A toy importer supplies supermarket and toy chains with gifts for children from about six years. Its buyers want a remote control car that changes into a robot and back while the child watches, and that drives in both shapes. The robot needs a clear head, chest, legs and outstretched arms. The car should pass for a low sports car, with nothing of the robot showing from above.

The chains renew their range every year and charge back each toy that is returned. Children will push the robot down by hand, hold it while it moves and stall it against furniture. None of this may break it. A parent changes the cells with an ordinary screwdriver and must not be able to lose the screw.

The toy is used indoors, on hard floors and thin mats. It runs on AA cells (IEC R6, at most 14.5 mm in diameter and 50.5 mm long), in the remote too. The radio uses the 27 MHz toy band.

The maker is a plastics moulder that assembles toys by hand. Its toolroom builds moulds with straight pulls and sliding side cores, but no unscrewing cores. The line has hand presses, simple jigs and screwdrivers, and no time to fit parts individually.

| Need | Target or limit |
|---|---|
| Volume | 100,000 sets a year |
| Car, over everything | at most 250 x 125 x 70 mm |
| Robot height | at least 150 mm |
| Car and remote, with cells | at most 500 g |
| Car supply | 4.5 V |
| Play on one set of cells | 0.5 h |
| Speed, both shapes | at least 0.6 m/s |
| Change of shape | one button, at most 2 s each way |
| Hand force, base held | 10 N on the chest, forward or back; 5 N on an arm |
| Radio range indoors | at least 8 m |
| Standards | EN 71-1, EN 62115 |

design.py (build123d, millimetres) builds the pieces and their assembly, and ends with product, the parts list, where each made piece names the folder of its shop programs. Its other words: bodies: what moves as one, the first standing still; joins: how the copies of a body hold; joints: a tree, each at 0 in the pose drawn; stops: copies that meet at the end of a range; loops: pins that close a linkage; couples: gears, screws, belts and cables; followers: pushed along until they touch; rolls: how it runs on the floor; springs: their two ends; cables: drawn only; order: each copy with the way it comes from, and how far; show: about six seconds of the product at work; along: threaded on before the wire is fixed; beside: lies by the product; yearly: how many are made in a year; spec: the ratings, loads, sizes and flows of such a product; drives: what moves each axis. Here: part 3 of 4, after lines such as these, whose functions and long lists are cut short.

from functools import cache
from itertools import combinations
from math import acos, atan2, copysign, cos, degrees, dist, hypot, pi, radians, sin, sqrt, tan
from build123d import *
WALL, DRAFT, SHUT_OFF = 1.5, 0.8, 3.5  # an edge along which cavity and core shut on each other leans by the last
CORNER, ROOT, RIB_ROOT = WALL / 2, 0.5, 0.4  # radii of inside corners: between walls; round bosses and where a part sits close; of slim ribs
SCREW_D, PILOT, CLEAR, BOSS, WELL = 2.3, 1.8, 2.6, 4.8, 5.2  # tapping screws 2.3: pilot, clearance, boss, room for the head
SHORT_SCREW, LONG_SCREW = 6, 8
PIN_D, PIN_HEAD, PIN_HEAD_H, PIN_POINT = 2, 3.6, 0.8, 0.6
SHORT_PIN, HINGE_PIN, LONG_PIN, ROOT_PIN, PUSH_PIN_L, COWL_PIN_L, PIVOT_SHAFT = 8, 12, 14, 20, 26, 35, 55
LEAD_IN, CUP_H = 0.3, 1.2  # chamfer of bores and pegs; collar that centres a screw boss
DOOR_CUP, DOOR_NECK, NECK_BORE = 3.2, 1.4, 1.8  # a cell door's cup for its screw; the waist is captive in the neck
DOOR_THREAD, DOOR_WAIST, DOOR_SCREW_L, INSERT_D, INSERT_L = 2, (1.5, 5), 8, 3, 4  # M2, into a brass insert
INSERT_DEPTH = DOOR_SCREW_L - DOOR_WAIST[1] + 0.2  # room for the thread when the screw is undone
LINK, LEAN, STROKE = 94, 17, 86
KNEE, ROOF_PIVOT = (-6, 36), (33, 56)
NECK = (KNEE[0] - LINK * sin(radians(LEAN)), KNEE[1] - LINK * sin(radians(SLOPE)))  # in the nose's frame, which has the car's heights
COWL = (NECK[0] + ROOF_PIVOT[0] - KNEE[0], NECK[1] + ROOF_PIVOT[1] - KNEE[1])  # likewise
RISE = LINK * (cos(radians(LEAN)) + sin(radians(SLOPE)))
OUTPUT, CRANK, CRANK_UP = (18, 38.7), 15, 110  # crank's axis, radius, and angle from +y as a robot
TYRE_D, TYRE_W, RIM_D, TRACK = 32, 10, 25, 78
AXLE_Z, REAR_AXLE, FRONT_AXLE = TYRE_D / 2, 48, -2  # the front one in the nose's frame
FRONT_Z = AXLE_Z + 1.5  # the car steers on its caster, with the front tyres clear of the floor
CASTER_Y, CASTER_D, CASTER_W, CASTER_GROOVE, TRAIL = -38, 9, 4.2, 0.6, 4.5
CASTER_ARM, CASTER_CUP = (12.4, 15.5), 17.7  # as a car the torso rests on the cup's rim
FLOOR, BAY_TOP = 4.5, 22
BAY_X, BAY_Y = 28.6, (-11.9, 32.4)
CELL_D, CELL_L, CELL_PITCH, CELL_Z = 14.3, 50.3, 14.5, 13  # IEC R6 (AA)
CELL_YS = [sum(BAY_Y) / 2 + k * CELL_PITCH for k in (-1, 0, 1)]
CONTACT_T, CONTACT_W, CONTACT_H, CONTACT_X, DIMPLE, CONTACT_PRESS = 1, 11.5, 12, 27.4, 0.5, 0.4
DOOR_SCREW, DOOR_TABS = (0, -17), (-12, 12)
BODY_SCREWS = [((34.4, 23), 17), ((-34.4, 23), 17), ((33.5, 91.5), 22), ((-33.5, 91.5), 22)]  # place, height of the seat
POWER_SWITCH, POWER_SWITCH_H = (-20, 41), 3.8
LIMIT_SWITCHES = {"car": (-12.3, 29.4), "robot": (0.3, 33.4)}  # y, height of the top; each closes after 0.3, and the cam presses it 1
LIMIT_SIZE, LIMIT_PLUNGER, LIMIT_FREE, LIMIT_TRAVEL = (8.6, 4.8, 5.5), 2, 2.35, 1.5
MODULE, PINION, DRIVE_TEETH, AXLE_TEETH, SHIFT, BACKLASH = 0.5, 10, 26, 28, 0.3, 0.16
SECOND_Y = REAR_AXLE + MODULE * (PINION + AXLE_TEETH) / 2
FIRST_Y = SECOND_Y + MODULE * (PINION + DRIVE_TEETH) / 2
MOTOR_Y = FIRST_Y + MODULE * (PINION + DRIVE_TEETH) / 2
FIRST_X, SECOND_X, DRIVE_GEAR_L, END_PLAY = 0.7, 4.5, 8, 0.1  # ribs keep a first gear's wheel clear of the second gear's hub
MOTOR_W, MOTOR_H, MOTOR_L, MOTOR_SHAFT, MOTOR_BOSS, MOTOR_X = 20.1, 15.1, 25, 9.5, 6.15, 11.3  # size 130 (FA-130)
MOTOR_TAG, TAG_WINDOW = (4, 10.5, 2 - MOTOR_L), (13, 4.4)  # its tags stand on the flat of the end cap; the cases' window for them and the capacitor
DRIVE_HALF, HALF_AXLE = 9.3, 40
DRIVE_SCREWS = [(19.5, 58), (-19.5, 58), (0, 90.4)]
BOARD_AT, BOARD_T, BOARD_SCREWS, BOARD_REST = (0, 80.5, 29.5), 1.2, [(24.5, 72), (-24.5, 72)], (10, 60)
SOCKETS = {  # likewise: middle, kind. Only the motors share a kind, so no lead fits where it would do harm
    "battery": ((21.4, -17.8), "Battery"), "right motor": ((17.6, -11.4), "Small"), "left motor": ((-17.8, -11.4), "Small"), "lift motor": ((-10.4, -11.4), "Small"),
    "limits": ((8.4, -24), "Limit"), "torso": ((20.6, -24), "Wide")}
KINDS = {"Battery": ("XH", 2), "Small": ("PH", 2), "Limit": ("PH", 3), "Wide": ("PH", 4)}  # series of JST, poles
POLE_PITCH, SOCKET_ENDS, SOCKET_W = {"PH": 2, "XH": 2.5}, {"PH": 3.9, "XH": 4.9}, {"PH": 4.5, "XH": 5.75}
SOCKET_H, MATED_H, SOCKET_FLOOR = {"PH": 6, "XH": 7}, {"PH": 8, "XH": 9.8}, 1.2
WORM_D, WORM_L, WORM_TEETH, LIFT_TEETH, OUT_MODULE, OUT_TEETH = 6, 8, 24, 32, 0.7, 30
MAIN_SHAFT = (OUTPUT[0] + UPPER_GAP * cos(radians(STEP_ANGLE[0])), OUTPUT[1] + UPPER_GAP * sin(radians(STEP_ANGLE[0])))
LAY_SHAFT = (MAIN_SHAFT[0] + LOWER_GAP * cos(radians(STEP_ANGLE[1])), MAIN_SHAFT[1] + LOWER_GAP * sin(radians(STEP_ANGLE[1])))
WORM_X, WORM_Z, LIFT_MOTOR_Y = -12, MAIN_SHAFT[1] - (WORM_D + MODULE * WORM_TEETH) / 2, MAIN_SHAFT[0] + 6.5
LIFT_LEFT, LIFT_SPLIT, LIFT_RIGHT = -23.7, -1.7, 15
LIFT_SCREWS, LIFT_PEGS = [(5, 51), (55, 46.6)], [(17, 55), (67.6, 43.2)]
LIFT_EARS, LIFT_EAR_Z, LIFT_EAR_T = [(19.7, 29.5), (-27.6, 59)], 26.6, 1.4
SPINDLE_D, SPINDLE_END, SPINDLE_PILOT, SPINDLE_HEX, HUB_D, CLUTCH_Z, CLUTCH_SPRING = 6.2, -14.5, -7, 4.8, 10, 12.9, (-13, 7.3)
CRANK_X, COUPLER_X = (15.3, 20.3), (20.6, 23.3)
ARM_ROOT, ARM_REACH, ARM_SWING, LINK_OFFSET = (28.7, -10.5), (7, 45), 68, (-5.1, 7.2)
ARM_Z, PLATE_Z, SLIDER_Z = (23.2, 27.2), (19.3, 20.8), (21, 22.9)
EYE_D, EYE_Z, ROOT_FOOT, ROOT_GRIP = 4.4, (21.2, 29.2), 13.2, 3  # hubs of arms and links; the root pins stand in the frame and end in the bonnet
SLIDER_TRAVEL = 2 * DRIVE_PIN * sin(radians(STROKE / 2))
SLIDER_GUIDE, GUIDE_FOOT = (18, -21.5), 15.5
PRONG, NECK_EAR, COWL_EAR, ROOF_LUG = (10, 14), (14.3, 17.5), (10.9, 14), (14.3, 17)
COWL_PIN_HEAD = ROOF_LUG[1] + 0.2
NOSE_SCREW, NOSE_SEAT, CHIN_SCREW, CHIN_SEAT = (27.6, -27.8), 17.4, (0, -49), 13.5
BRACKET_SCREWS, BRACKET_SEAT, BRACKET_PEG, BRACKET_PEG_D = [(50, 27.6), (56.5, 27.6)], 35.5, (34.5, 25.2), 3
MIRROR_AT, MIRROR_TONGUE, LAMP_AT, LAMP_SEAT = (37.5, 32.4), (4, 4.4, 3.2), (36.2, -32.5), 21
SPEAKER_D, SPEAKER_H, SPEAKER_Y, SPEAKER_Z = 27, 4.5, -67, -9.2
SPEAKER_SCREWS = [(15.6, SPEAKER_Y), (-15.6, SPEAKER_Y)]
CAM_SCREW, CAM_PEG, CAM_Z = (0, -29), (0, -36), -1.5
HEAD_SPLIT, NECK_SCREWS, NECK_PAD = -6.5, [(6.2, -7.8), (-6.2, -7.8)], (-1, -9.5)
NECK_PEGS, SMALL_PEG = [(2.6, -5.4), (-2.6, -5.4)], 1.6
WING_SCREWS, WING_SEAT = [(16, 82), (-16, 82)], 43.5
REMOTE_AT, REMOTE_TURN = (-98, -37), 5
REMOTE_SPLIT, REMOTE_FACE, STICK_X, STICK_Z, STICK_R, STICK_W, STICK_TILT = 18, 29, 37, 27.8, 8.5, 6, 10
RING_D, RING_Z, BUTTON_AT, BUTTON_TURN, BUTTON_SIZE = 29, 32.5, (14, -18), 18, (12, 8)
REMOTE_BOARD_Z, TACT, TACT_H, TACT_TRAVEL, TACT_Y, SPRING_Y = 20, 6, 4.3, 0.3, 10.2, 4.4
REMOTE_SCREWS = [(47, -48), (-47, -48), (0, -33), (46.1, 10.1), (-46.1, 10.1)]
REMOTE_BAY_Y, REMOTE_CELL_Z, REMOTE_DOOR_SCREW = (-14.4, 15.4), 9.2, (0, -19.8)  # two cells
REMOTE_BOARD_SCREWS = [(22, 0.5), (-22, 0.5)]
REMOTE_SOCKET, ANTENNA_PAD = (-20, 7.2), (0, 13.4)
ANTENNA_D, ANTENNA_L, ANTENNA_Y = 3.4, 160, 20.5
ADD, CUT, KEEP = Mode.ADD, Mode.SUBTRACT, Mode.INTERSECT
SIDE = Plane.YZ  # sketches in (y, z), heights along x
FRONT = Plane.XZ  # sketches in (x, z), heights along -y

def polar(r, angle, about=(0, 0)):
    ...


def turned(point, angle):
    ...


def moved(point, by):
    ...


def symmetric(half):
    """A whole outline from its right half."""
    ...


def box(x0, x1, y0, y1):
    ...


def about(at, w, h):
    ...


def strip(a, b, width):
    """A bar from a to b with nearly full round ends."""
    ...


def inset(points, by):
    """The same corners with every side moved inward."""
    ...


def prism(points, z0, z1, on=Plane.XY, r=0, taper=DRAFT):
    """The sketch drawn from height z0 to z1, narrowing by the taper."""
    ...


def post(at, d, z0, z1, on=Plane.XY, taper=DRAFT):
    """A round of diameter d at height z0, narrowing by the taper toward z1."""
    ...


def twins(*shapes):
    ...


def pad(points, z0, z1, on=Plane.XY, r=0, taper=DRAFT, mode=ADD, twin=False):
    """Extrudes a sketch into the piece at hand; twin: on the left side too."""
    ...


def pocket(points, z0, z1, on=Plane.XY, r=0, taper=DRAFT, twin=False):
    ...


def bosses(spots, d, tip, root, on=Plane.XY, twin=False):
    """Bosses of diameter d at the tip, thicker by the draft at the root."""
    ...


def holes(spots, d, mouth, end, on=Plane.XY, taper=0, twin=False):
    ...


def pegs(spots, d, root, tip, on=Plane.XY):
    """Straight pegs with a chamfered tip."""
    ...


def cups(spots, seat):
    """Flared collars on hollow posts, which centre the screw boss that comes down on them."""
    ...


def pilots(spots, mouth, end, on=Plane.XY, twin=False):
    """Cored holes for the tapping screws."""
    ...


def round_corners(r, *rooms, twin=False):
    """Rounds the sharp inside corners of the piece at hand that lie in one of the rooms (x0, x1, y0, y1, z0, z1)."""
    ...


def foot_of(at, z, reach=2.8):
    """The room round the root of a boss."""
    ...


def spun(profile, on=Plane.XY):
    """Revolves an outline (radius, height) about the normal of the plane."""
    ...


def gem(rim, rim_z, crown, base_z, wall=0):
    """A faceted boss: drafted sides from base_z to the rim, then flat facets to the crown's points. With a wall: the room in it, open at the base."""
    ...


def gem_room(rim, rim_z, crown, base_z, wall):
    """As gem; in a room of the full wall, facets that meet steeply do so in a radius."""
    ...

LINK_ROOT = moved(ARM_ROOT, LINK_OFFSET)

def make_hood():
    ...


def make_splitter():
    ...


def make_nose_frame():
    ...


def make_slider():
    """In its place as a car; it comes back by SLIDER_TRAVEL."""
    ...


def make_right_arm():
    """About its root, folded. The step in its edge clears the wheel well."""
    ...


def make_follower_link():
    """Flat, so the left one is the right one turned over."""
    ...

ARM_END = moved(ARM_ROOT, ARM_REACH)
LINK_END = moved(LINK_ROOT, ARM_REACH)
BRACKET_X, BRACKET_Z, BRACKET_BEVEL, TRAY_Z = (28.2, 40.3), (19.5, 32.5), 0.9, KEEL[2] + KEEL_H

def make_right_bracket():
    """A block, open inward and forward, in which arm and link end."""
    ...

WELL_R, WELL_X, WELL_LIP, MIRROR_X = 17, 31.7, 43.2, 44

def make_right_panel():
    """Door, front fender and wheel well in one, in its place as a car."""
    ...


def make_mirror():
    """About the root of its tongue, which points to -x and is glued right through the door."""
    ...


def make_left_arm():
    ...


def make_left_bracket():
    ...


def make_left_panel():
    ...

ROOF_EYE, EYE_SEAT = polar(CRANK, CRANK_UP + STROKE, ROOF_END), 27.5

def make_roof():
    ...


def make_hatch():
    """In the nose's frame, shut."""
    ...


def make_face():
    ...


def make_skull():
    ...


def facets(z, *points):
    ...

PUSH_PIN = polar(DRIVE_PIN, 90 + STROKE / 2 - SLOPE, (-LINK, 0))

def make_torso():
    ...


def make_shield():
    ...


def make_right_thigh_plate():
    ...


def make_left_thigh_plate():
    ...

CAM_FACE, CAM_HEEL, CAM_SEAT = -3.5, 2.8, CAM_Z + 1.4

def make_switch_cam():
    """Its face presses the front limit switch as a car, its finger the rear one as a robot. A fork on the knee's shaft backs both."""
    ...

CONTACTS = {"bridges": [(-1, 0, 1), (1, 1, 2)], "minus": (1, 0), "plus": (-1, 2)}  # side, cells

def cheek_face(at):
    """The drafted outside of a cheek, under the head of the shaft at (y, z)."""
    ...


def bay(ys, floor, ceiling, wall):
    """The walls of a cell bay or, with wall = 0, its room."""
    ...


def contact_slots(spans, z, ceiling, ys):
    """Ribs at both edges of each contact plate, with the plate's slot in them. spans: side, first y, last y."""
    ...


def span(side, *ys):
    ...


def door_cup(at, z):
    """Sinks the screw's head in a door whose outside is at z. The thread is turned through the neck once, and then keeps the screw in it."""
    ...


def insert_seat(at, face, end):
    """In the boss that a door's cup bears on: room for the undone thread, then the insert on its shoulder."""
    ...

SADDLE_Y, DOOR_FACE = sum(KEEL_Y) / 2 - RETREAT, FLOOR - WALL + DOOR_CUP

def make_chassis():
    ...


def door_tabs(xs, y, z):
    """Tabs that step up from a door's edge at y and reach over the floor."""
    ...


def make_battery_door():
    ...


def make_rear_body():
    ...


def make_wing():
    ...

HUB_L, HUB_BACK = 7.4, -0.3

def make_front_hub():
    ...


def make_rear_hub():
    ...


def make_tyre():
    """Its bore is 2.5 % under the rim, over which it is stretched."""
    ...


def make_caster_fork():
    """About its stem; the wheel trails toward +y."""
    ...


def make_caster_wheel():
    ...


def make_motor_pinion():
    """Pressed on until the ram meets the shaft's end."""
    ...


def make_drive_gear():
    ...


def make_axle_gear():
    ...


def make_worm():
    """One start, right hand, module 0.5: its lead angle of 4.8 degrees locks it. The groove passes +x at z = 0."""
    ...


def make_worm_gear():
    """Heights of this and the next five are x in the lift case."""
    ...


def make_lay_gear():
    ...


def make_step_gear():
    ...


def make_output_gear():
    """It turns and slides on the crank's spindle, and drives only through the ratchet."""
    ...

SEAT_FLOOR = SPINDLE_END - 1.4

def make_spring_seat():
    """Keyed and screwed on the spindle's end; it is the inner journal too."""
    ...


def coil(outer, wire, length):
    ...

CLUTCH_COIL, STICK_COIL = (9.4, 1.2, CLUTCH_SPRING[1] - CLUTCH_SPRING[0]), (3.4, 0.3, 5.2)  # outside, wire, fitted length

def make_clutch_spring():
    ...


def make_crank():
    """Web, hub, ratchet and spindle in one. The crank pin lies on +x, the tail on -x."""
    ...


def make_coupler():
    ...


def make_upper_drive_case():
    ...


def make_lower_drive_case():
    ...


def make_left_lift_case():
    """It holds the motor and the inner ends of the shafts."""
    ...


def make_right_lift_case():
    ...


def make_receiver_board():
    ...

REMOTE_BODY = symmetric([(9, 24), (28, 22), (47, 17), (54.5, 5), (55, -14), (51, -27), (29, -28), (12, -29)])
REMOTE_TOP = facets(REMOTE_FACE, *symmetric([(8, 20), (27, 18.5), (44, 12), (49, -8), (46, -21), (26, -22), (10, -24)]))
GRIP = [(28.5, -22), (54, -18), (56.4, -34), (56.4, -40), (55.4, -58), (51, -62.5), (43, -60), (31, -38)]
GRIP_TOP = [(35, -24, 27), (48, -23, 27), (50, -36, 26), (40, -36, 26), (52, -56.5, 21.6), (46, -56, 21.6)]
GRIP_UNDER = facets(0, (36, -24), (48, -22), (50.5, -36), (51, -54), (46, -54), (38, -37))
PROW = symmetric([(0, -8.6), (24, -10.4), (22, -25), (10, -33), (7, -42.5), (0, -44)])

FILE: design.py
PROW_TOP = facets(REMOTE_FACE + 1.6, *symmetric([(20.5, -11.1), (20.5, -21.5), (8, -27)])) + facets(REMOTE_FACE - 1, (-4, -38.5), (4, -38.5))
SPINE = [(-7, 23), (7, 23), (7, -20), (5, -40), (-5, -40), (-7, -20)]
SPINE_TOP = facets(REMOTE_FACE + 3.4, *symmetric([(4.6, 6), (4.6, -4), (2.4, -34)])) + facets(REMOTE_FACE + 1.4, (-4.5, 20), (4.5, 20))
DOOR_NOTCH, INSERT_BOSS = BAY_X + 0.3, DOOR_CUP + INSERT_DEPTH + INSERT_L + 1.2
BAR_X, BAR_Y, BAR_R, GRIP_GROOVE = (11, 33), -31.5, 4.5, [(44, -33), (49, -55)]
STICK_SLOT = (STICK_W + 0.6, 16.4)
BUTTON_SEAT = REMOTE_FACE + 1.6 - WALL
TACT_TOP = REMOTE_BOARD_Z + BOARD_T + TACT_H
RING_PEGS = [polar(RING_D / 2 - 1.7, angle) for angle in (90, 270)]


def button_outline(grow=0):
    return [(*moved(turned(p, BUTTON_TURN), BUTTON_AT), BUTTON_SIZE[1] / 2 + grow - 0.6) for p in about((0, 0), BUTTON_SIZE[0] + 2 * grow, BUTTON_SIZE[1] + 2 * grow)]


def bar(way, wall):
    """Half of the round bar between the prow and a grip."""
    back, top = REMOTE_SPLIT - way * bool(wall), REMOTE_SPLIT + way * (BAR_R - wall)
    return prism([(-24, back), (BAR_Y + wall, back), (BAR_Y + wall + 0.1, top, BAR_R - wall - 0.6), (-24, top)], *BAR_X, SIDE, taper=0)


def remote_upper(wall=0):
    z, r = REMOTE_SPLIT, RING_D / 2
    pod = spun([(0, z - bool(wall)), (r + 3.1 - wall, z - bool(wall)), (r + 2.8 - wall, RING_Z - 4.6 - wall / 2), (r + 0.3 - wall / 2, RING_Z - wall, wall / 2), (r - 3.4, RING_Z - wall),
                (r - 3.5 - wall / 2, RING_Z + 1 - wall), (4, RING_Z + 2.6 - wall, 12), (0, RING_Z + 2.6 - wall)], Plane((STICK_X, 0, 0)))
    return [gem_room(REMOTE_BODY, z + 5, REMOTE_TOP, z, wall), gem_room(PROW, z + 7.5, PROW_TOP, z, wall), gem_room(SPINE, REMOTE_FACE, SPINE_TOP, z, wall),
            *twins(gem_room(GRIP, z + 1.5, GRIP_TOP, z, wall), pod, bar(1, wall))]


def remote_lower(wall=0):
    z, flush = REMOTE_SPLIT, lambda rim, high: inset(rim, -(high - 9) * tan(radians(1.5)))
    return [gem_room(flush(REMOTE_BODY, 5), z - 9, facets(0, *inset(REMOTE_BODY, 4.5)), z, wall), gem_room(flush(PROW, 7.5), z - 9, facets(2, *inset(PROW, 3)), z, wall),
            *twins(gem_room(flush(GRIP, 1.5), z - 9, GRIP_UNDER, z, wall), bar(-1, wall))]


def antenna_socket(way):
    """Half of the socket; the antenna's collar lies behind the wall."""
    z = REMOTE_SPLIT
    pad([(-3.6, z), (3.6, z), (3.4, z + 3.4 * way, 2), (-3.4, z + 3.4 * way, 2)], -ANTENNA_Y - 2.2, -ANTENNA_Y - 6.2, FRONT, taper=0)
    pocket(about((0, z), ANTENNA_D + 0.06, ANTENNA_D + 0.06), -ANTENNA_Y, -ANTENNA_Y - 8, FRONT, taper=0)


def make_remote_top():
    z, room = REMOTE_SPLIT, remote_upper(0.7)
    with BuildPart() as shell:
        add(remote_upper())
        round_corners(CORNER, (19, 56, -18, 18, REMOTE_FACE, REMOTE_FACE), twin=True)
        round_corners(CORNER, (6, 8, -11, 22, REMOTE_FACE, REMOTE_FACE + 0.3), twin=True)
        pad(button_outline(2.8), REMOTE_FACE - 0.5, REMOTE_FACE + 2.3, taper=28, twin=True)  # bezels
        pad(box(-2, 2, -45, -42), z, z + 7.6, taper=1.5)  # rib down the prow
        add(remote_upper(WALL), mode=CUT)
        antenna_socket(1)
        # raised trim
        add(twins(prism([(8.5, 14), (12, 12.5), (21, 17.5), (8.5, 19)], REMOTE_FACE - 0.3, REMOTE_FACE + 0.5, taper=10), prism([(7.5, 6), (19, 6), (19, 7.2), (7.5, 7.2)], REMOTE_FACE - 0.3, REMOTE_FACE + 0.4, taper=10),
                  prism([(36, -24.5), (46.5, -24.5), (48.6, -28.5), (44.5, -30)], 26.2, 27.6, taper=10)))
        pad([polar(4.4, 60 * k) for k in range(6)], REMOTE_FACE + 3, REMOTE_FACE + 4, taper=10)
        pad(box(-1.5, 1.5, -31, -13), REMOTE_FACE + 3, REMOTE_FACE + 3.9, taper=10)
        pocket(box(-0.5, 0.5, -24, -18), REMOTE_FACE + 4, REMOTE_FACE + 3.5, taper=0)
        pad([(27, -21.6), (45.6, -20.8), (45.6, -18.4), (25.6, -19.2)], REMOTE_FACE - 0.2, REMOTE_FACE + 0.8, taper=35, twin=True)  # ledge under each pod
        add(twins(prism(strip(*GRIP_GROOVE, 1.1), z + 2, 30, taper=0) - gem(GRIP, z + 1.5, GRIP_TOP, z).translate((0, 0, -0.4))), mode=CUT)
        holes([(0, 0)], 3.2, z, 40)
        pad(about((STICK_X, 0), 10.6, 6), STICK_Z, RING_Z + 1.5, taper=-DRAFT, twin=True)  # bearings of the sticks
        pocket(about((STICK_X, 0), *STICK_SLOT), RING_Z + 3, STICK_Z - 1, taper=-DRAFT, twin=True)
        holes([(0, STICK_Z)], 3.2, STICK_X - 7, STICK_X + 7, SIDE, twin=True)
        pocket(button_outline(0.25), REMOTE_FACE - 3, 40, taper=0, twin=True)
        holes([moved(at, (STICK_X, 0)) for at in RING_PEGS], SMALL_PEG + 0.08, RING_Z + 1, RING_Z - 3, twin=True)
        # screw bosses
        for at in REMOTE_SCREWS:
            add([post(at, BOSS, z - 4, z, taper=-0.6)] + [s for body in room if (common := post(at, BOSS + 0.08, z, 34, taper=-0.6) & body) for s in common.solids()])
        add([post(at, PILOT, z - 4, top, taper=0.6) for at, top in zip(REMOTE_SCREWS, (21.8, 21.8, 27, 25.5, 25.5))], mode=CUT)
    return shell.part


STICK_POSTS = [(STICK_X + s * 4.4, 0) for s in (1, -1)]
STICK_SPRINGS = [(STICK_X, s * SPRING_Y) for s in (1, -1)]
REMOTE_CELL_YS = [sum(REMOTE_BAY_Y) / 2 + k * CELL_PITCH / 2 for k in (-1, 1)]


def make_remote_bottom():
    z, ceiling, board = REMOTE_SPLIT, REMOTE_CELL_Z + 7.4, REMOTE_BOARD_Z
    with BuildPart() as shell:
        add(remote_lower())
        round_corners(ROOT, (29, 30.5, BAR_Y, -27, z - 9, z), twin=True)
        add(remote_lower(WALL), mode=CUT)
        antenna_socket(-1)
        add(prism(box(-BAY_X - 2.5, BAY_X + 2.5, REMOTE_BAY_Y[0] - 2.5, 25), 1, 3, taper=0) & remote_lower(0.7)[0])
        round_corners(ROOT, (-32, 32, REMOTE_BAY_Y[1], 25, 3, 3))
        # under each stick a cross of ribs carries the board, the springs' pegs and the lower bearings
        with BuildPart(mode=Mode.PRIVATE) as cross:
            pad(box(BAY_X + 0.7, STICK_X + 5, -0.6, 0.6), board - 2.2, 1, taper=-0.6)
            pad(about((STICK_X, 0), 1.2, 25), board, 1, taper=-0.6)
            round_corners(ROOT, (STICK_X - 1, STICK_X + 1, -1, 1, 1, board - 2.2))
            add([prism(about(at, 1.4, 4.6), STICK_Z - 0.1, 1, taper=-0.6) for at in STICK_POSTS])
            bosses(STICK_SPRINGS, 2.2, board + 3, 1)
            pad(box(BAY_X - 1, STICK_X + 6.5, -13.4, 13.4), 0.8, WALL, taper=0)
            round_corners(RIB_ROOT, (BAY_X, STICK_X + 6, -13, 13, WALL, WALL))
        add(twins(cross.part))
        pad(strip(REMOTE_DOOR_SCREW, (0, -12), 10.6), 1, DOOR_CUP + WALL)
        add(bay(REMOTE_BAY_Y, WALL, ceiling, WALL))
        add(bay(REMOTE_BAY_Y, WALL, ceiling, 0), mode=CUT)
        pocket(box(-BAY_X - 1.2, BAY_X + 1.2, REMOTE_BAY_Y[0] - 1.2, REMOTE_BAY_Y[1] + 1.4), -1, WALL, taper=0)
        pocket(strip(REMOTE_DOOR_SCREW, (0, -12), 8.2), -1, DOOR_CUP)
        bosses([REMOTE_DOOR_SCREW], 5.8, INSERT_BOSS, DOOR_CUP + 1)
        pad(box(-1.6, 1.6, REMOTE_DOOR_SCREW[1], REMOTE_BAY_Y[0] - 1), DOOR_CUP + 1, INSERT_BOSS)
        insert_seat(REMOTE_DOOR_SCREW, DOOR_CUP, INSERT_BOSS + 1)
        add([prism(about((x, REMOTE_BAY_Y[1] + 0.6), 6.6, 2), 0, WALL + 3.4, taper=0) for x in DOOR_TABS], mode=CUT)
        a, b = REMOTE_CELL_YS
        contact_slots([span(1, a, b), span(-1, a), span(-1, b)], REMOTE_CELL_Z, ceiling, REMOTE_BAY_Y)
        add([prism(about((-CONTACT_X - CONTACT_T / 2, y), 1.1, 3.4), ceiling - 2, z + 1, taper=0) for y in REMOTE_CELL_YS], mode=CUT)
        holes([(0, STICK_Z)], 3.2, STICK_X - 7, STICK_X + 7, SIDE, twin=True)
        pad(about((BUTTON_AT[0], BUTTON_AT[1] - 0.5), 6, 1.2), board, 1, taper=-0.6, twin=True)
        round_corners(ROOT, foot_of(BUTTON_AT, WALL, 3.5), twin=True)
        bosses(REMOTE_BOARD_SCREWS, BOSS, board, z - 0.5)
        add([post(at, BOSS, ceiling + 0.2, ceiling - 2.8, taper=16) for at in REMOTE_BOARD_SCREWS])  # between the cells: they cover the screws' points
        round_corners(ROOT, *(foot_of(at, ceiling) for at in REMOTE_BOARD_SCREWS))
        pilots(REMOTE_BOARD_SCREWS, board, ceiling - 1.9)
        for at in REMOTE_SCREWS:
            add([common for body in remote_lower(0.7) if (common := post(at, WELL + 2.2, z - 4, 0, taper=-DRAFT) & body)])
            holes([at], WELL, z - 4 - WALL, -1, taper=-DRAFT)
            holes([at], CLEAR, z, z - 7)
        round_corners(ROOT, foot_of(REMOTE_SCREWS[2], 2 + WALL, 4))
        cups(REMOTE_SCREWS, z - 4)
    return shell.part


def make_remote_door():
    with BuildPart() as door_:
        pad(box(-BAY_X - 1, BAY_X + 1, REMOTE_BAY_Y[0] - 1, REMOTE_BAY_Y[1] + 1.2), 0, WALL, r=1, taper=0)
        pad(strip(REMOTE_DOOR_SCREW, (0, REMOTE_BAY_Y[0] + 2), 7), 0, WALL, taper=0)
        pocket(box(DOOR_NOTCH, BAY_X + 2, -3, 3), -1, WALL + 1, taper=0)  # for a fingernail
        door_tabs(DOOR_TABS, REMOTE_BAY_Y[1] + 1.2, WALL)
        add([prism(about((x, sum(REMOTE_BAY_Y) / 2), 1.2, 20), WALL, REMOTE_CELL_Z - CELL_D / 2 - 0.05, taper=0) for x in (-17, 17)])
        door_cup(REMOTE_DOOR_SCREW, 0)
    return door_.part


STICK_UNDER, FINGER = REMOTE_BOARD_Z + BOARD_T + STICK_COIL[2] - STICK_Z, TACT_Y + 1.5
FINGER_UNDER = (TACT_TOP - TACT_TRAVEL + 0.02 - STICK_Z + FINGER * sin(radians(STICK_TILT))) / cos(radians(STICK_TILT))  # at full tilt the key is pressed home

def make_stick():
    """About its trunnions, which lie along x."""
    half = STICK_W / 2
    with BuildPart() as stick:
        for s in (1, -1):
            pad([(-STICK_R, STICK_UNDER), (STICK_R, STICK_UNDER), (STICK_R - 0.1, STICK_R, STICK_R - 0.3), (0.1 - STICK_R, STICK_R, STICK_R - 0.3)], 0, s * half, SIDE)
            pad(symmetric([(FINGER, FINGER_UNDER), (FINGER, FINGER_UNDER + 1.4), (STICK_R - 1, FINGER_UNDER + 2.9)]), 0, s * (half - 0.2), SIDE, taper=0)
            pocket([(-6.6, 0.6), (6.6, 0.6), (6.4, 6.6, 5.8), (-6.4, 6.6, 5.8)], s * half, s * 0.8, SIDE)
        add(post((0, 0), 3, -5.4, 5.4, SIDE, 0))
        add(spun([(0, STICK_R - 1), (2.2, STICK_R - 1), (1.85, 12), (3, 13.6, 2), (3, 17.6, 2.2), (0, 18.2)]))
        pocket(box(0.6, 5, 14.6, 16.4), -5, 5, SIDE, r=0.6, taper=0)  # cores the knob from behind
        add([post((0, s * SPRING_Y), 2.4, STICK_UNDER + 0.3, STICK_UNDER - 1.4, taper=0) for s in (1, -1)])
    return stick.part


def make_button():
    """About the top of its switch."""
    outline = lambda grow: [(*p, BUTTON_SIZE[1] / 2 + grow - 0.6) for p in about((0, 0), BUTTON_SIZE[0] + 2 * grow, BUTTON_SIZE[1] + 2 * grow)]
    seat = BUTTON_SEAT - TACT_TOP
    with BuildPart() as button:
        pad(outline(0), seat - 1.3, seat + 4.2)
        fillet(button.edges().group_by(Axis.Z)[-1], 1.2)
        pad([(*p, 1) for p in about((0, 0), 5, BUTTON_SIZE[1] + 2)], seat - 1.4, seat - 0.4, taper=0)  # the flange stays clear of the shell, so the key is never held down
        pocket(outline(-1.3), seat - 1.4, seat + 2.8)
        bosses([(0, 0)], 2.4, 0, seat + 3)
    return button.part


def make_stick_ring():
    r = RING_D / 2
    with BuildPart() as ring:
        add(spun([(r - 3.2, 0), (r - 0.2, 0), (r - 0.2, 1.4, 0.45), (r - 3, 1.4, 0.5)]))
        pegs(RING_PEGS, SMALL_PEG, 0, -2)
    return ring.part


def make_stick_spring():
    return coil(*STICK_COIL)


REMOTE_BOARD = symmetric([(0, 16), (42.6, 15), (42.6, 2.7), (40.3, 2.7), (40.3, -2.7), (42.6, -2.7), (42.6, -14.5), (28, -14.5), (21, -22.5), (0, -22.5)])
POST_SLOT = about(STICK_POSTS[1], 2.2, 6.4)


def make_transmitter_board():
    with BuildPart() as board:
        pad(REMOTE_BOARD, 0, BOARD_T, r=1, taper=0)
        holes(REMOTE_BOARD_SCREWS, CLEAR, -1, 2)
        holes(STICK_SPRINGS, 2.5, -1, 2, twin=True)
        pocket(POST_SLOT, -1, 2, r=1, taper=0, twin=True)
    return board.part


# ---------------------------------------------------------------- pins, wire and bought parts

def pin(length, tip=LEAD_IN):
    """A headed pin; the head bears on z = 0."""
    r = PIN_D / 2
    with BuildPart() as part:
        add(spun([(0, -length), (r - tip, -length), (r, tip - length), (r, 0), (PIN_HEAD / 2, 0), (PIN_HEAD / 2, PIN_HEAD_H, 0.3), (0, PIN_HEAD_H)]))
    return part.part


def make_short_pin():  # knurled under the head
    return pin(SHORT_PIN)


def make_link_pin():  # knurled at the tip
    return pin(SHORT_PIN)


def make_long_pin():  # knurled at the tip
    return pin(LONG_PIN)


def make_hinge_pin():  # knurled under the head
    return pin(HINGE_PIN)


def make_pivot_shaft():  # knurled under the head; it lies in both cheeks
    return pin(PIVOT_SHAFT, PIN_POINT)


def make_cowl_pin():  # knurled in one ear; its point lines up the eyes
    return pin(COWL_PIN_L, PIN_POINT)


def make_dowel(length):
    with BuildPart() as dowel:
        add(post((0, 0), PIN_D, 0, length, taper=0))
        chamfer(dowel.edges().filter_by(GeomType.CIRCLE), LEAD_IN)
    return dowel.part


def make_half_axle():  # knurled under gear and hub
    return make_dowel(HALF_AXLE)


def make_push_pin():  # knurled at one end
    return make_dowel(PUSH_PIN_L)


def make_root_pin():  # knurled at its foot
    return make_dowel(ROOT_PIN)


TORSION_WIRE, TORSION_R, TORSION_X, TORSION_LEGS = 0.4, 1.7, (7.2, 9.8), (6, 5)


def make_hatch_spring():
    """About z; as the hatch stands open, its legs point to +x and to -y."""
    (a, b), r, w = TORSION_X, TORSION_R, TORSION_WIRE / 2
    with BuildPart() as spring:
        add(spun([(r - w, a - w), (r + w, a - w), (r + w, b + w), (r - w, b + w)]))
        add(Solid.make_cylinder(w - 0.005, TORSION_LEGS[0], Plane((*polar(r, 180 - STROKE), a), z_dir=(*polar(1, 90 - STROKE), 0))))
        add(Solid.make_cylinder(w - 0.005, TORSION_LEGS[1], Plane((-r, 0, b), z_dir=(0, -1, 0))))
    return spring.part


def make_screw(length):
    r = SCREW_D / 2
    with BuildPart() as screw:
        add(spun([(0, -length), (0.25, -length), (r, 1.84 - length), (r, 0), (2.2, 0), (2.2, 1.1), (1.45, 1.9), (0, 1.9)]))
        add([prism(about((0, 0), w, h), 2, 1, taper=0) for w, h in ((2.2, 0.5), (0.5, 2.2))], mode=CUT)
    return screw.part


def make_door_screw():  # head of ISO 7045
    (waist, length), r = DOOR_WAIST, DOOR_THREAD / 2
    with BuildPart() as screw:
        add(spun([(0, -DOOR_SCREW_L), (r - 0.25, -DOOR_SCREW_L), (r, 0.25 - DOOR_SCREW_L), (r, -length), (waist / 2, -length), (waist / 2, 0), (2, 0), (2, 0.9), (1.3, 1.6), (0, 1.6)]))
        add([prism(about((0, 0), w, h), 2, 0.8, taper=0) for w, h in ((2, 0.5), (0.5, 2))], mode=CUT)
    return screw.part


def make_insert():
    with BuildPart() as insert:
        add(post((0, 0), INSERT_D, 0, -INSERT_L, taper=0))
        holes([(0, 0)], DOOR_THREAD, 0, -INSERT_L)
    return insert.part


def make_washer():  # ISO 7089, M2.5
    return coil(6, 1.65, 0.5)


def make_motor_case():
    with BuildPart() as motor:
        add(post((0, 0), MOTOR_W, 0, -MOTOR_L, taper=0))
        pad(about((0, 0), MOTOR_W + 1, MOTOR_H), 0, -MOTOR_L, taper=0, mode=KEEP)
        add([post((0, 0), MOTOR_BOSS, 0, 1.6, taper=0), post((0, 0), 10, -MOTOR_L, -MOTOR_L - 2, taper=0)])
        x, y, z = MOTOR_TAG
        pad(box(x - 0.2, x + 0.2, MOTOR_H / 2 - 0.5, y), z - 0.8, z + 0.8, taper=0, twin=True)
        holes([(0, 0)], PIN_D + 0.06, 2, 1 - MOTOR_L)
    return motor.part


def make_motor_shaft():
    with BuildPart() as shaft:
        pegs([(0, 0)], PIN_D, 1.1 - MOTOR_L, MOTOR_SHAFT)
    return shaft.part


def make_cell():
    r = CELL_D / 2
    with BuildPart() as cell:
        add(spun([(0, 0), (r, 0, 0.5), (r, 49.1, 0.5), (2.55, 49.1), (2.55, CELL_L), (0, CELL_L)]))
    return cell.part


def make_contact(plus, minus):
    """A cell contact, facing +z: a dimple at x = plus and a conical spring at x = minus. A single one has a solder tag toward +y."""
    xs, fitted = [x for x in (plus, minus) if x is not None], 2 * CONTACT_X - DIMPLE - CELL_L + CONTACT_PRESS
    with BuildPart() as contact:
        pad(box(min(xs) - CONTACT_W / 2, max(xs) + CONTACT_W / 2, -CONTACT_H / 2, CONTACT_H / 2), -CONTACT_T, 0, r=0.6, taper=0)
        if plus is not None:
            add(post((plus, 0), 5, 0, DIMPLE, taper=30))
        if minus is not None:
            add(spun([(3.2, 0), (3.8, 0), (2.2, fitted), (1.6, fitted)], Plane((minus, 0, 0))))
        if len(xs) == 1:
            pad(box(-1.2, 1.2, CONTACT_H / 2, 10.2), -0.7, -0.3, taper=0)
    return contact.part


LIMIT_TAGS = ((LIMIT_SIZE[0] / 2 + 0.4, -0.7, 0.6), (LIMIT_SIZE[0] / 2 + 0.4, 0.7, 0.6))
TACT_LEGS = tuple((x, y, 0) for x in (-3.7, 3.7) for y in (-2.25, 2.25))


def make_switch_body(w, d, h, bore, tags):
    """A switch, standing on z = 0, with its solder tags and the bore of its plunger."""
    with BuildPart() as body:
        pad(about((0, 0), w, d), 0, h, taper=0)
        add([prism(about(tag, 1.6, 0.7), tag[2], tag[2] + 0.3, taper=0) for tag in tags])
        holes([(0, 0)], bore + 0.1, h, 0.8)
    return body.part


def make_plunger(d, length):
    with BuildPart() as plunger:
        add(post((0, 0), d, 0, -length, taper=0))
    return plunger.part


SWITCH_THROW = 2


def make_power_switch():
    with BuildPart() as body:
        pad(about((0, 0), 4.4, 8.6), 0, POWER_SWITCH_H, taper=0)
        pocket(about((0, 0), 2.1, 2 + SWITCH_THROW), 0, 1, taper=0)
        pocket(about((0, 0), 3.1, 4 + SWITCH_THROW), 0.5, 2.1, taper=0)
        add([prism(about((0, y), 0.4, 1), POWER_SWITCH_H, 5.4, taper=0) for y in (-2.5, 0, 2.5)])
    return body.part


def make_power_knob():
    with BuildPart() as knob:
        pad(about((0, 0), 2, 2), 1, -2.8, taper=0)
        pad(about((0, 0), 3, 4), 0.55, 2.05, taper=0)
    return knob.part


SPEAKER_TAGS = [(x, 8.4, 5.2) for x in (2, 4.6)]


def make_speaker():
    r = SPEAKER_D / 2
    with BuildPart() as speaker:
        add(spun([(0, 0.8), (r - 1.5, 0.8), (r - 1.5, 0), (r, 0), (r, SPEAKER_H), (r - 1.5, SPEAKER_H), (r - 2.5, 3), (7, 3), (7, SPEAKER_H), (0, SPEAKER_H)]))
        add([prism(about(tag, 1.4, 1.4), 2.5, tag[2] + 0.3, taper=0) for tag in SPEAKER_TAGS])
    return speaker.part


def make_lamp():  # 3 mm LED
    with BuildPart() as lamp:
        add(spun([(0, 0), (1.9, 0), (1.9, 1), (1.5, 1), (1.5, 5.16, 1.4), (0, 5.16)]))
        add([prism(about((x, 0), 0.5, 0.5), 0, -4, taper=0) for x in (-1.25, 1.25)])
    return lamp.part


def socket_plan(series, poles, less=0):
    return about((0, 0), POLE_PITCH[series] * (poles - 1) + SOCKET_ENDS[series] - less, SOCKET_W[series] - less)


def make_socket(series, poles):
    """The slot in its front wall takes the plug's key."""
    with BuildPart() as socket:
        pad(socket_plan(series, poles), 0, SOCKET_H[series], taper=0)
        for outline in (socket_plan(series, poles, 1.1), about((0, -SOCKET_W[series] / 2), POLE_PITCH[series] * (poles - 1), 2)):
            pocket(outline, SOCKET_H[series], SOCKET_FLOOR, taper=0)
    return socket.part


def make_plug(series, poles):
    """In its place on the socket."""
    with BuildPart() as plug:
        pad(socket_plan(series, poles), SOCKET_H[series], MATED_H[series], taper=0)
        for outline in (socket_plan(series, poles, 1.08), about((0, 0.5 - SOCKET_W[series] / 2), POLE_PITCH[series] * (poles - 1) - 0.2, 1)):
            pad(outline, SOCKET_H[series], SOCKET_FLOOR, taper=0)
    return plug.part


def make_antenna():
    r = ANTENNA_D / 2
    with BuildPart() as antenna:
        pad(about((0, 0), ANTENNA_D, ANTENNA_D), 1, 7, taper=0)  # the square neck keys it in the socket
        under = REMOTE_SPLIT - REMOTE_BOARD_Z
        pad(box(-0.8, 0.8, under, under + 0.4), 0, ANTENNA_PAD[1] - 0.8 - ANTENNA_Y, taper=0)  # its tag is soldered under the board
        add(spun([(0, -0.6), (r + 0.8, -0.6), (r + 0.8, 1.8), (r - 0.2, 1.8), (r - 0.2, 6.4), (r + 0.8, 6.4), (r + 0.6, 9), (r - 0.2, 11), (r - 0.2, ANTENNA_L - 4), (r + 0.5, ANTENNA_L - 4), (r + 0.5, ANTENNA_L, 1.5), (0, ANTENNA_L)]))
    return antenna.part


# ---------------------------------------------------------------- where things stand

def facing(at, way, x_dir=None):
    return Location(Plane(at, z_dir=way, x_dir=x_dir) if x_dir else Plane(at, z_dir=way))


def across(at, x=0, turn=0, side=1):
    """At (y, z), with z toward that side and x turned from +y."""
    return facing((side * x, *at), (side, 0, 0), (0, 1, 0)) * Rot(0, 0, turn)


def upward(at, z):
    return Pos(*at, z)


def downward(at, z):
    return Pos(*at, z) * Rot(180, 0, 0)


def meshing(phase, own, other, a, b):
    """The angle of the gear at b that meshes with the one at a."""
    line = degrees(atan2(b[1] - a[1], b[0] - a[0]))
    return line + 180 + 180 / other + (line - phase) * own / other


def sided(point, side):
    return (side * point[0], *point[1:])


SIDES = (1, -1)
TORSO = Pos(0, *KNEE) * Rot(LEAN - 90, 0, 0)
NOSE = Pos(0, 0, RISE)
HEAD_UP = NOSE * Pos(0, *COWL)
OPENED = HEAD_UP * Rot(-STROKE, 0, 0) * Pos(0, -COWL[0], -COWL[1])
SPREAD = [a - b for a, b in zip(turned(ARM_REACH, -ARM_SWING), ARM_REACH)]
PANEL = {side: NOSE * Pos(*sided(SPREAD, side)) for side in SIDES}
ARM = {side: NOSE * Pos(*sided(ARM_ROOT, side)) * Rot(0, 0, -side * ARM_SWING) for side in SIDES}
FOLLOWER = {side: NOSE * Pos(*sided(LINK_ROOT, side), sum(ARM_Z) / 2) * Rot(0, 0, -side * ARM_SWING) * Rot(0, 90 - 90 * side, 0) for side in SIDES}
REMOTE = Pos(*REMOTE_AT) * Rot(0, 0, REMOTE_TURN)
CRANK_PIN, ROOF_PIN = polar(CRANK, CRANK_UP, OUTPUT), polar(CRANK, CRANK_UP, ROOF_PIVOT)
WHEEL_X = (TRACK - TYRE_W) / 2
AXLE, SECOND, FIRST, MOTOR = ((y, AXLE_Z) for y in (REAR_AXLE, SECOND_Y, FIRST_Y, MOTOR_Y))
SECOND_TURN = meshing(0, AXLE_TEETH, PINION, AXLE, SECOND)
FIRST_TURN = meshing(SECOND_TURN, DRIVE_TEETH, PINION, SECOND, FIRST)
MOTOR_TURN = meshing(FIRST_TURN, DRIVE_TEETH, PINION, FIRST, MOTOR)
STEP_TURN = meshing(CRANK_UP, OUT_TEETH, PINION, OUTPUT, MAIN_SHAFT)
LAY_TURN = meshing(STEP_TURN, LIFT_TEETH, PINION, MAIN_SHAFT, LAY_SHAFT)
WORM_GEAR_TURN = meshing(LAY_TURN, LIFT_TEETH, PINION, LAY_SHAFT, MAIN_SHAFT)
LIFT_MOTOR = facing((WORM_X, LIFT_MOTOR_Y, WORM_Z), (0, -1, 0), (1, 0, 0))
WORM = facing((WORM_X, MAIN_SHAFT[0], WORM_Z), (0, -1, 0), (0, 0, 1)) * Rot(0, 0, (WORM_GEAR_TURN + 90) * WORM_TEETH % 360)
ROBOT_LIMIT = KNEE[1] - (CAM_HEEL - 0.06) / cos(radians(LEAN)) + (LIMIT_SWITCHES["robot"][0] - LIMIT_PLUNGER / 2 - KNEE[0]) * tan(radians(LEAN))  # where the cam holds the plunger
DRIVE_MOTOR = {side: across(MOTOR, -MOTOR_X, 90 + 90 * side, -side) for side in SIDES}  # tags up
FRONT_WHEEL = (FRONT_AXLE, FRONT_Z)
SOCKET = {name: upward(moved(at, BOARD_AT), BOARD_AT[2] + BOARD_T) for name, (at, _) in SOCKETS.items()}
SMALL = [name for name, (_, kind) in SOCKETS.items() if kind == "Small"]
SIDE_SOCKET = REMOTE * facing((*REMOTE_SOCKET, REMOTE_BOARD_Z + BOARD_T + SOCKET_W["PH"] / 2), (0, 1, 0), (1, 0, 0))
HEADLIGHT = {side: NOSE * upward(sided(LAMP_AT, side), LAMP_SEAT - 1) * Rot(0, 0, 90) for side in SIDES}
TACTS = [(side * STICK_X, way * TACT_Y) for side in SIDES for way in SIDES] + [sided(BUTTON_AT, side) for side in SIDES]


def contact_at(side, y, z):
    return facing((side * CONTACT_X, y, z), (-side, 0, 0), (0, -side, 0))


def cell_at(plus_side, y, z):
    return facing((plus_side * (CONTACT_X - DIMPLE - CELL_L), y, z), (plus_side, 0, 0))


if __name__ == "__main__":
    short_pin, long_pin, short_screw, long_screw, washer = make_short_pin(), make_long_pin(), make_screw(SHORT_SCREW), make_screw(LONG_SCREW), make_washer()
    link_pin, hinge_pin, root_pin, pivot_shaft, door_screw, insert = make_link_pin(), make_hinge_pin(), make_root_pin(), make_pivot_shaft(), make_door_screw(), make_insert()
    small_socket, side_socket, small_plug = make_socket(*KINDS["Small"]), make_socket(*KINDS["Small"]), make_plug(*KINDS["Small"])
    motor_case, motor_shaft, pinion, drive_gear, axle_gear = make_motor_case(), make_motor_shaft(), make_motor_pinion(), make_drive_gear(), make_axle_gear()
    tyre, front_hub, rear_hub, half_axle, cell = make_tyre(), make_front_hub(), make_rear_hub(), make_half_axle(), make_cell()
    bridge, plus, minus = make_contact(CELL_PITCH / 2, -CELL_PITCH / 2), make_contact(0, None), make_contact(None, 0)
    limit, limit_plunger = make_switch_body(*LIMIT_SIZE, LIMIT_PLUNGER, LIMIT_TAGS), make_plunger(LIMIT_PLUNGER, 5)
    tact, tact_plunger = make_switch_body(TACT, TACT, 3.4, 3.4, TACT_LEGS), make_plunger(3.4, 3.1)
    link, mirror_, lamp, stick, button, ring, stick_spring = make_follower_link(), make_mirror(), make_lamp(), make_stick(), make_button(), make_stick_ring(), make_stick_spring()
    assembly = Compound(children=[
        Pos() * make_chassis(),  # Chassis-1
        Pos() * make_battery_door(),  # Battery door-1
        Pos() * make_rear_body(),  # Rear body-1
        Pos() * make_wing(),  # Wing-1
        *[cell_at(side, y, CELL_Z) * cell for side, y in zip((-1, 1, -1), CELL_YS)],  # Cell
        *[contact_at(side, (CELL_YS[a] + CELL_YS[b]) / 2, CELL_Z) * Rot(0, 0, 180 * (side < 0)) * bridge for side, a, b in CONTACTS["bridges"]],  # Bridge contact
        contact_at(-1, CELL_YS[2], CELL_Z) * plus,  # Plus contact-1
        contact_at(1, CELL_YS[0], CELL_Z) * minus,  # Minus contact-1
        upward(POWER_SWITCH, FLOOR + WALL) * make_power_switch(),  # Power switch-1
        upward(moved(POWER_SWITCH, (0, SWITCH_THROW / 2)), FLOOR + WALL) * make_power_knob(),  # Power switch knob-1
        *[Pos(0, y, top - LIMIT_SIZE[2]) * limit for y, top in LIMIT_SWITCHES.values()],  # Limit switch
        Pos(0, LIMIT_SWITCHES["car"][0], LIMIT_SWITCHES["car"][1] + LIMIT_FREE) * limit_plunger,  # Limit switch plunger-1
        Pos(0, LIMIT_SWITCHES["robot"][0], ROBOT_LIMIT) * limit_plunger,  # Limit switch plunger-2
        Pos(0, CASTER_Y) * make_caster_fork(),  # Caster fork-1
        across((CASTER_Y + TRAIL, CASTER_D / 2)) * make_caster_wheel(),  # Caster wheel-1
        upward((0, CASTER_Y), CASTER_ARM[1] + 0.3) * washer,  # Washer-1
        Pos(0, 0, AXLE_Z) * make_lower_drive_case(),  # Lower drive case-1
        Pos(0, 0, AXLE_Z) * make_upper_drive_case(),  # Upper drive case-1
        *[DRIVE_MOTOR[side] * motor_case for side in SIDES],  # Motor
        *[DRIVE_MOTOR[side] * motor_shaft for side in SIDES],  # Motor shaft
        *[across(MOTOR, MOTOR_X - MOTOR_SHAFT, MOTOR_TURN, side) * pinion for side in SIDES],  # Motor pinion
        *[across(at, x, turn, side) * drive_gear for at, x, turn in ((FIRST, FIRST_X, FIRST_TURN), (SECOND, SECOND_X, SECOND_TURN)) for side in SIDES],  # Drive gear
        *[across(AXLE, 4.5, 0, side) * axle_gear for side in SIDES],  # Axle gear
        *[across(AXLE, 1.1, 0, side) * half_axle for side in SIDES],  # Half axle
        across(FIRST, -11) * make_dowel(22),  # First gear shaft-1
        across(SECOND, -14) * make_dowel(28),  # Second gear shaft-1
        *[across(AXLE, WHEEL_X, 0, side) * rear_hub for side in SIDES],  # Rear hub
        *[across(AXLE, WHEEL_X, 0, side) * tyre for side in SIDES],  # Tyre
        Pos() * make_left_lift_case(),  # Left lift case-1
        Pos() * make_right_lift_case(),  # Right lift case-1
        LIFT_MOTOR * motor_case,  # Motor-3
        LIFT_MOTOR * motor_shaft,  # Motor shaft-3
        WORM * make_worm(),  # Worm-1
        across(MAIN_SHAFT, -20) * make_dowel(36),  # Main shaft-1
        across(MAIN_SHAFT, 0, WORM_GEAR_TURN) * make_worm_gear(),  # Worm gear-1
        across(LAY_SHAFT, 0, LAY_TURN) * make_lay_gear(),  # Lay gear-1
        across(MAIN_SHAFT, 0, STEP_TURN) * make_step_gear(),  # Step gear-1
        across(OUTPUT, 0, CRANK_UP) * make_output_gear(),  # Output gear-1
        across(OUTPUT, CLUTCH_SPRING[0]) * make_clutch_spring(),  # Clutch spring-1
        across(OUTPUT, 0, CRANK_UP) * make_spring_seat(),  # Spring seat-1
        across(OUTPUT, 0, CRANK_UP) * make_crank(),  # Crank-1
        across(CRANK_PIN, 0, degrees(atan2(ROOF_PIVOT[1] - OUTPUT[1], ROOF_PIVOT[0] - OUTPUT[0]))) * make_coupler(),  # Coupler-1
        Pos(*BOARD_AT) * make_receiver_board(),  # Receiver board-1
        *[SOCKET[name] * small_socket for name in SMALL],  # Small socket
        SOCKET["battery"] * make_socket(*KINDS["Battery"]),  # Battery socket-1
        SOCKET["limits"] * make_socket(*KINDS["Limit"]),  # Limit socket-1
        SOCKET["torso"] * make_socket(*KINDS["Wide"]),  # Wide socket-1
        *[SOCKET[name] * small_plug for name in SMALL],  # Small plug
        SOCKET["battery"] * make_plug(*KINDS["Battery"]),  # Battery plug-1
        SOCKET["limits"] * make_plug(*KINDS["Limit"]),  # Limit plug-1
        SOCKET["torso"] * make_plug(*KINDS["Wide"]),  # Wide plug-1
        TORSO * make_torso(),  # Torso-1
        TORSO * make_shield(),  # Shield-1
        TORSO * make_right_thigh_plate(),  # Right thigh plate-1
        TORSO * make_left_thigh_plate(),  # Left thigh plate-1
        TORSO * make_switch_cam(),  # Switch cam-1
        TORSO * Pos(0, SPEAKER_Y, SPEAKER_Z) * make_speaker(),  # Speaker-1
        *[TORSO * upward(at, SPEAKER_Z + SPEAKER_H) * washer for at in SPEAKER_SCREWS],  # Washer
        TORSO * across(PUSH_PIN, -PUSH_PIN_L / 2) * make_push_pin(),  # Push pin-1
        OPENED * make_roof(),  # Roof-1
        OPENED * make_hatch(),  # Hatch-1
        HEAD_UP * make_face(),  # Face-1
        HEAD_UP * make_skull(),  # Skull-1
        NOSE * across(COWL) * make_hatch_spring(),  # Hatch spring-1
        NOSE * across(COWL, COWL_PIN_HEAD) * make_cowl_pin(),  # Cowl pin-1
        NOSE * make_nose_frame(),  # Nose frame-1
        NOSE * make_hood(),  # Hood-1
        NOSE * make_splitter(),  # Splitter-1
        *[HEADLIGHT[side] * lamp for side in SIDES],  # Lamp
        NOSE * Pos(0, SLIDER_TRAVEL) * make_slider(),  # Slider-1
        ARM[1] * make_right_arm(),  # Right arm-1
        ARM[-1] * make_left_arm(),  # Left arm-1
        *[FOLLOWER[side] * link for side in SIDES],  # Follower link
        PANEL[1] * make_right_bracket(),  # Right bracket-1
        PANEL[-1] * make_left_bracket(),  # Left bracket-1
        PANEL[1] * make_right_panel(),  # Right panel-1
        PANEL[-1] * make_left_panel(),  # Left panel-1
        *[PANEL[side] * Pos(side * MIRROR_X, *MIRROR_AT) * Rot(0, 0, 90 - 90 * side) * mirror_ for side in SIDES],  # Mirror
        *[PANEL[side] * across(FRONT_WHEEL, WHEEL_X, 0, side) * front_hub for side in SIDES],  # Front hub
        *[PANEL[side] * across(FRONT_WHEEL, WHEEL_X, 0, side) * tyre for side in SIDES],  # Tyre
        across(LAY_SHAFT, 1, 0, -1) * long_pin,  # Long pin-1
        *[PANEL[side] * across(FRONT_WHEEL, WHEEL_X + HUB_BACK + HUB_L + 0.2, 0, side) * long_pin for side in SIDES],  # Long pin
        across((CASTER_Y + TRAIL, CASTER_D / 2), 4) * short_pin,  # Short pin-1
        across(CRANK_PIN, COUPLER_X[1] + 0.2) * link_pin,  # Link pin-1
        *[across(at, cheek_face(at)) * pivot_shaft for at in (KNEE, ROOF_PIVOT)],  # Pivot shaft
        *[NOSE * across(NECK, NECK_EAR[1], 0, side) * short_pin for side in SIDES],  # Short pin
        *[NOSE * upward(sided(SLIDER_GUIDE, side), SLIDER_Z[1] + 0.15) * link_pin for side in SIDES],  # Link pin
        *[NOSE * upward(sided(at, side), ROOT_FOOT) * root_pin for at in (ARM_ROOT, LINK_ROOT) for side in SIDES],  # Root pin
        *[PANEL[side] * downward(sided(at, side), BRACKET_Z[0]) * hinge_pin for at in (ARM_END, LINK_END) for side in SIDES],  # Hinge pin
        across(ROOF_PIN, EYE_SEAT) * hinge_pin,  # Hinge pin-5
        downward(DOOR_SCREW, DOOR_FACE - DOOR_NECK) * door_screw,  # Door screw-1
        downward(DOOR_SCREW, DOOR_FACE + INSERT_DEPTH) * insert,  # Insert-1
        upward((0, CASTER_Y), CASTER_ARM[1] + 0.8) * short_screw,  # Short screw-1
        *[upward(at, BOARD_AT[2] + BOARD_T) * short_screw for at in BOARD_SCREWS],  # Short screw
        *[across(at, WALL - LIFT_SPLIT, 0, -1) * short_screw for at in LIFT_SCREWS],  # Short screw
        *[upward(at, LIFT_EAR_Z + LIFT_EAR_T) * short_screw for at in LIFT_EARS],  # Short screw
        *[TORSO * upward(at, SPEAKER_Z + SPEAKER_H + 0.5) * short_screw for at in SPEAKER_SCREWS],  # Short screw
        TORSO * upward(CAM_SCREW, CAM_SEAT) * short_screw,  # Short screw-10
        *[HEAD_UP * facing((x, HEAD_SPLIT - WALL, z), (0, -1, 0)) * short_screw for x, z in NECK_SCREWS],  # Short screw
        NOSE * downward(CHIN_SCREW, CHIN_SEAT - WALL) * short_screw,  # Short screw-13
        *[PANEL[side] * across(at, WALL - BRACKET_SEAT, 0, -side) * short_screw for side in SIDES for at in BRACKET_SCREWS],  # Short screw
        *[upward(at, AXLE_Z + WALL) * long_screw for at in DRIVE_SCREWS],  # Long screw
        *[downward(at, top - WALL) * long_screw for at, top in BODY_SCREWS],  # Long screw
        *[downward(at, WING_SEAT - 2) * long_screw for at in WING_SCREWS],  # Long screw
        *[NOSE * downward(sided(NOSE_SCREW, side), NOSE_SEAT) * long_screw for side in SIDES],  # Long screw
        REMOTE * make_remote_bottom(),  # Remote bottom-1
        REMOTE * make_remote_top(),  # Remote top-1
        REMOTE * make_remote_door(),  # Remote door-1
        REMOTE * Pos(0, 0, REMOTE_BOARD_Z) * make_transmitter_board(),  # Transmitter board-1
        *[REMOTE * upward(at, REMOTE_BOARD_Z + BOARD_T) * tact for at in TACTS],  # Tact switch
        *[REMOTE * upward(at, TACT_TOP) * tact_plunger for at in TACTS],  # Tact switch plunger
        *[REMOTE * Pos(side * STICK_X, 0, STICK_Z) * stick for side in SIDES],  # Stick
        *[REMOTE * upward(sided(at, side), REMOTE_BOARD_Z + BOARD_T) * stick_spring for side in SIDES for at in STICK_SPRINGS],  # Stick spring
        *[REMOTE * Pos(side * STICK_X, 0, RING_Z) * ring for side in SIDES],  # Stick ring
        *[REMOTE * upward(sided(BUTTON_AT, side), TACT_TOP) * Rot(0, 0, side * BUTTON_TURN) * button for side in SIDES],  # Button
        REMOTE * facing((0, ANTENNA_Y, REMOTE_SPLIT), (0, 1, 0), (1, 0, 0)) * make_antenna(),  # Antenna-1
        SIDE_SOCKET * side_socket,  # Side socket-1
        SIDE_SOCKET * small_plug,  # Small plug-4
        *[REMOTE * cell_at(side, y, REMOTE_CELL_Z) * cell for side, y in zip((-1, 1), REMOTE_CELL_YS)],  # Cell
        REMOTE * contact_at(1, sum(REMOTE_BAY_Y) / 2, REMOTE_CELL_Z) * Rot(0, 0, 180) * bridge,  # Bridge contact-3
        REMOTE * contact_at(-1, REMOTE_CELL_YS[0], REMOTE_CELL_Z) * plus,  # Plus contact-2
        REMOTE * contact_at(-1, REMOTE_CELL_YS[1], REMOTE_CELL_Z) * minus,  # Minus contact-2
        REMOTE * downward(REMOTE_DOOR_SCREW, DOOR_CUP - DOOR_NECK) * door_screw,  # Door screw-2
        REMOTE * downward(REMOTE_DOOR_SCREW, DOOR_CUP + INSERT_DEPTH) * insert,  # Insert-2
        *[REMOTE * upward(at, REMOTE_BOARD_Z + BOARD_T) * short_screw for at in REMOTE_BOARD_SCREWS],  # Short screw
        *[REMOTE * downward(at, REMOTE_SPLIT - 4 - WALL) * long_screw for at in REMOTE_SCREWS],  # Long screw
        across(OUTPUT, -SEAT_FLOOR, 0, -1) * long_screw,  # Long screw-17
    ])


# ---------------------------------------------------------------- product

RED, BLACK, SILVER, WHITE = "#e8202a plastic", "#161616 plastic", "#b9bcc0 plastic", "white plastic"
ABS, POM = "ABS", "acetal (POM)"

MOULDED = {
    (ABS, RED): "Rear body, Roof, Hatch, Hood, Right panel, Left panel, Mirror, Stick, Button",
    (ABS, BLACK): "Chassis, Battery door, Wing, Lower drive case, Upper drive case, Left lift case, Right lift case, Coupler, Torso, Face, Skull, Nose frame, Splitter, "
                  "Right bracket, Left bracket, Remote bottom, Remote top, Remote door",
    (ABS, SILVER): "Shield, Right thigh plate, Left thigh plate, Front hub, Rear hub, Stick ring",
    (POM, WHITE): "Caster wheel, Motor pinion, Drive gear, Axle gear, Worm gear, Lay gear, Step gear, Output gear, Spring seat, Switch cam",
    (POM, BLACK): "Caster fork, Crank",
    ("PA6-GF30", BLACK): "Right arm, Left arm, Follower link, Slider",
    ("PA6", WHITE): "Worm",
    ("TPE", "black rubber"): "Tyre"}
MADE = {name: kind for kind, names in MOULDED.items() for name in names.split(", ")} | {
    **{name: ("cold-heading steel C10C", "nickel") for name in ("Short pin", "Link pin", "Hinge pin", "Long pin", "Root pin", "Push pin", "Cowl pin", "Pivot shaft", "Half axle")},
    "Clutch spring": ("spring steel", "steel"), "Stick spring": ("spring steel", "steel"), "Hatch spring": ("spring steel", "steel"),
    "Receiver board": ("FR4", "green"), "Transmitter board": ("FR4", "green")}


def bought(name, finish, material, grams):
    return {"bought": name, "finish": finish, "material": material, "grams": grams}


MOTOR_NAME, LIMIT_NAME = "brushed DC motor, size 130, 3-6 V, 9000 rpm, with 100 nF suppression capacitor", "limit switch, push detector 30 V 0.1 A"
POWER_NAME, TACT_NAME = "slide switch SS12, 6 V 2 A", "tact switch 6 x 6 x 4.3, 12 V 50 mA"
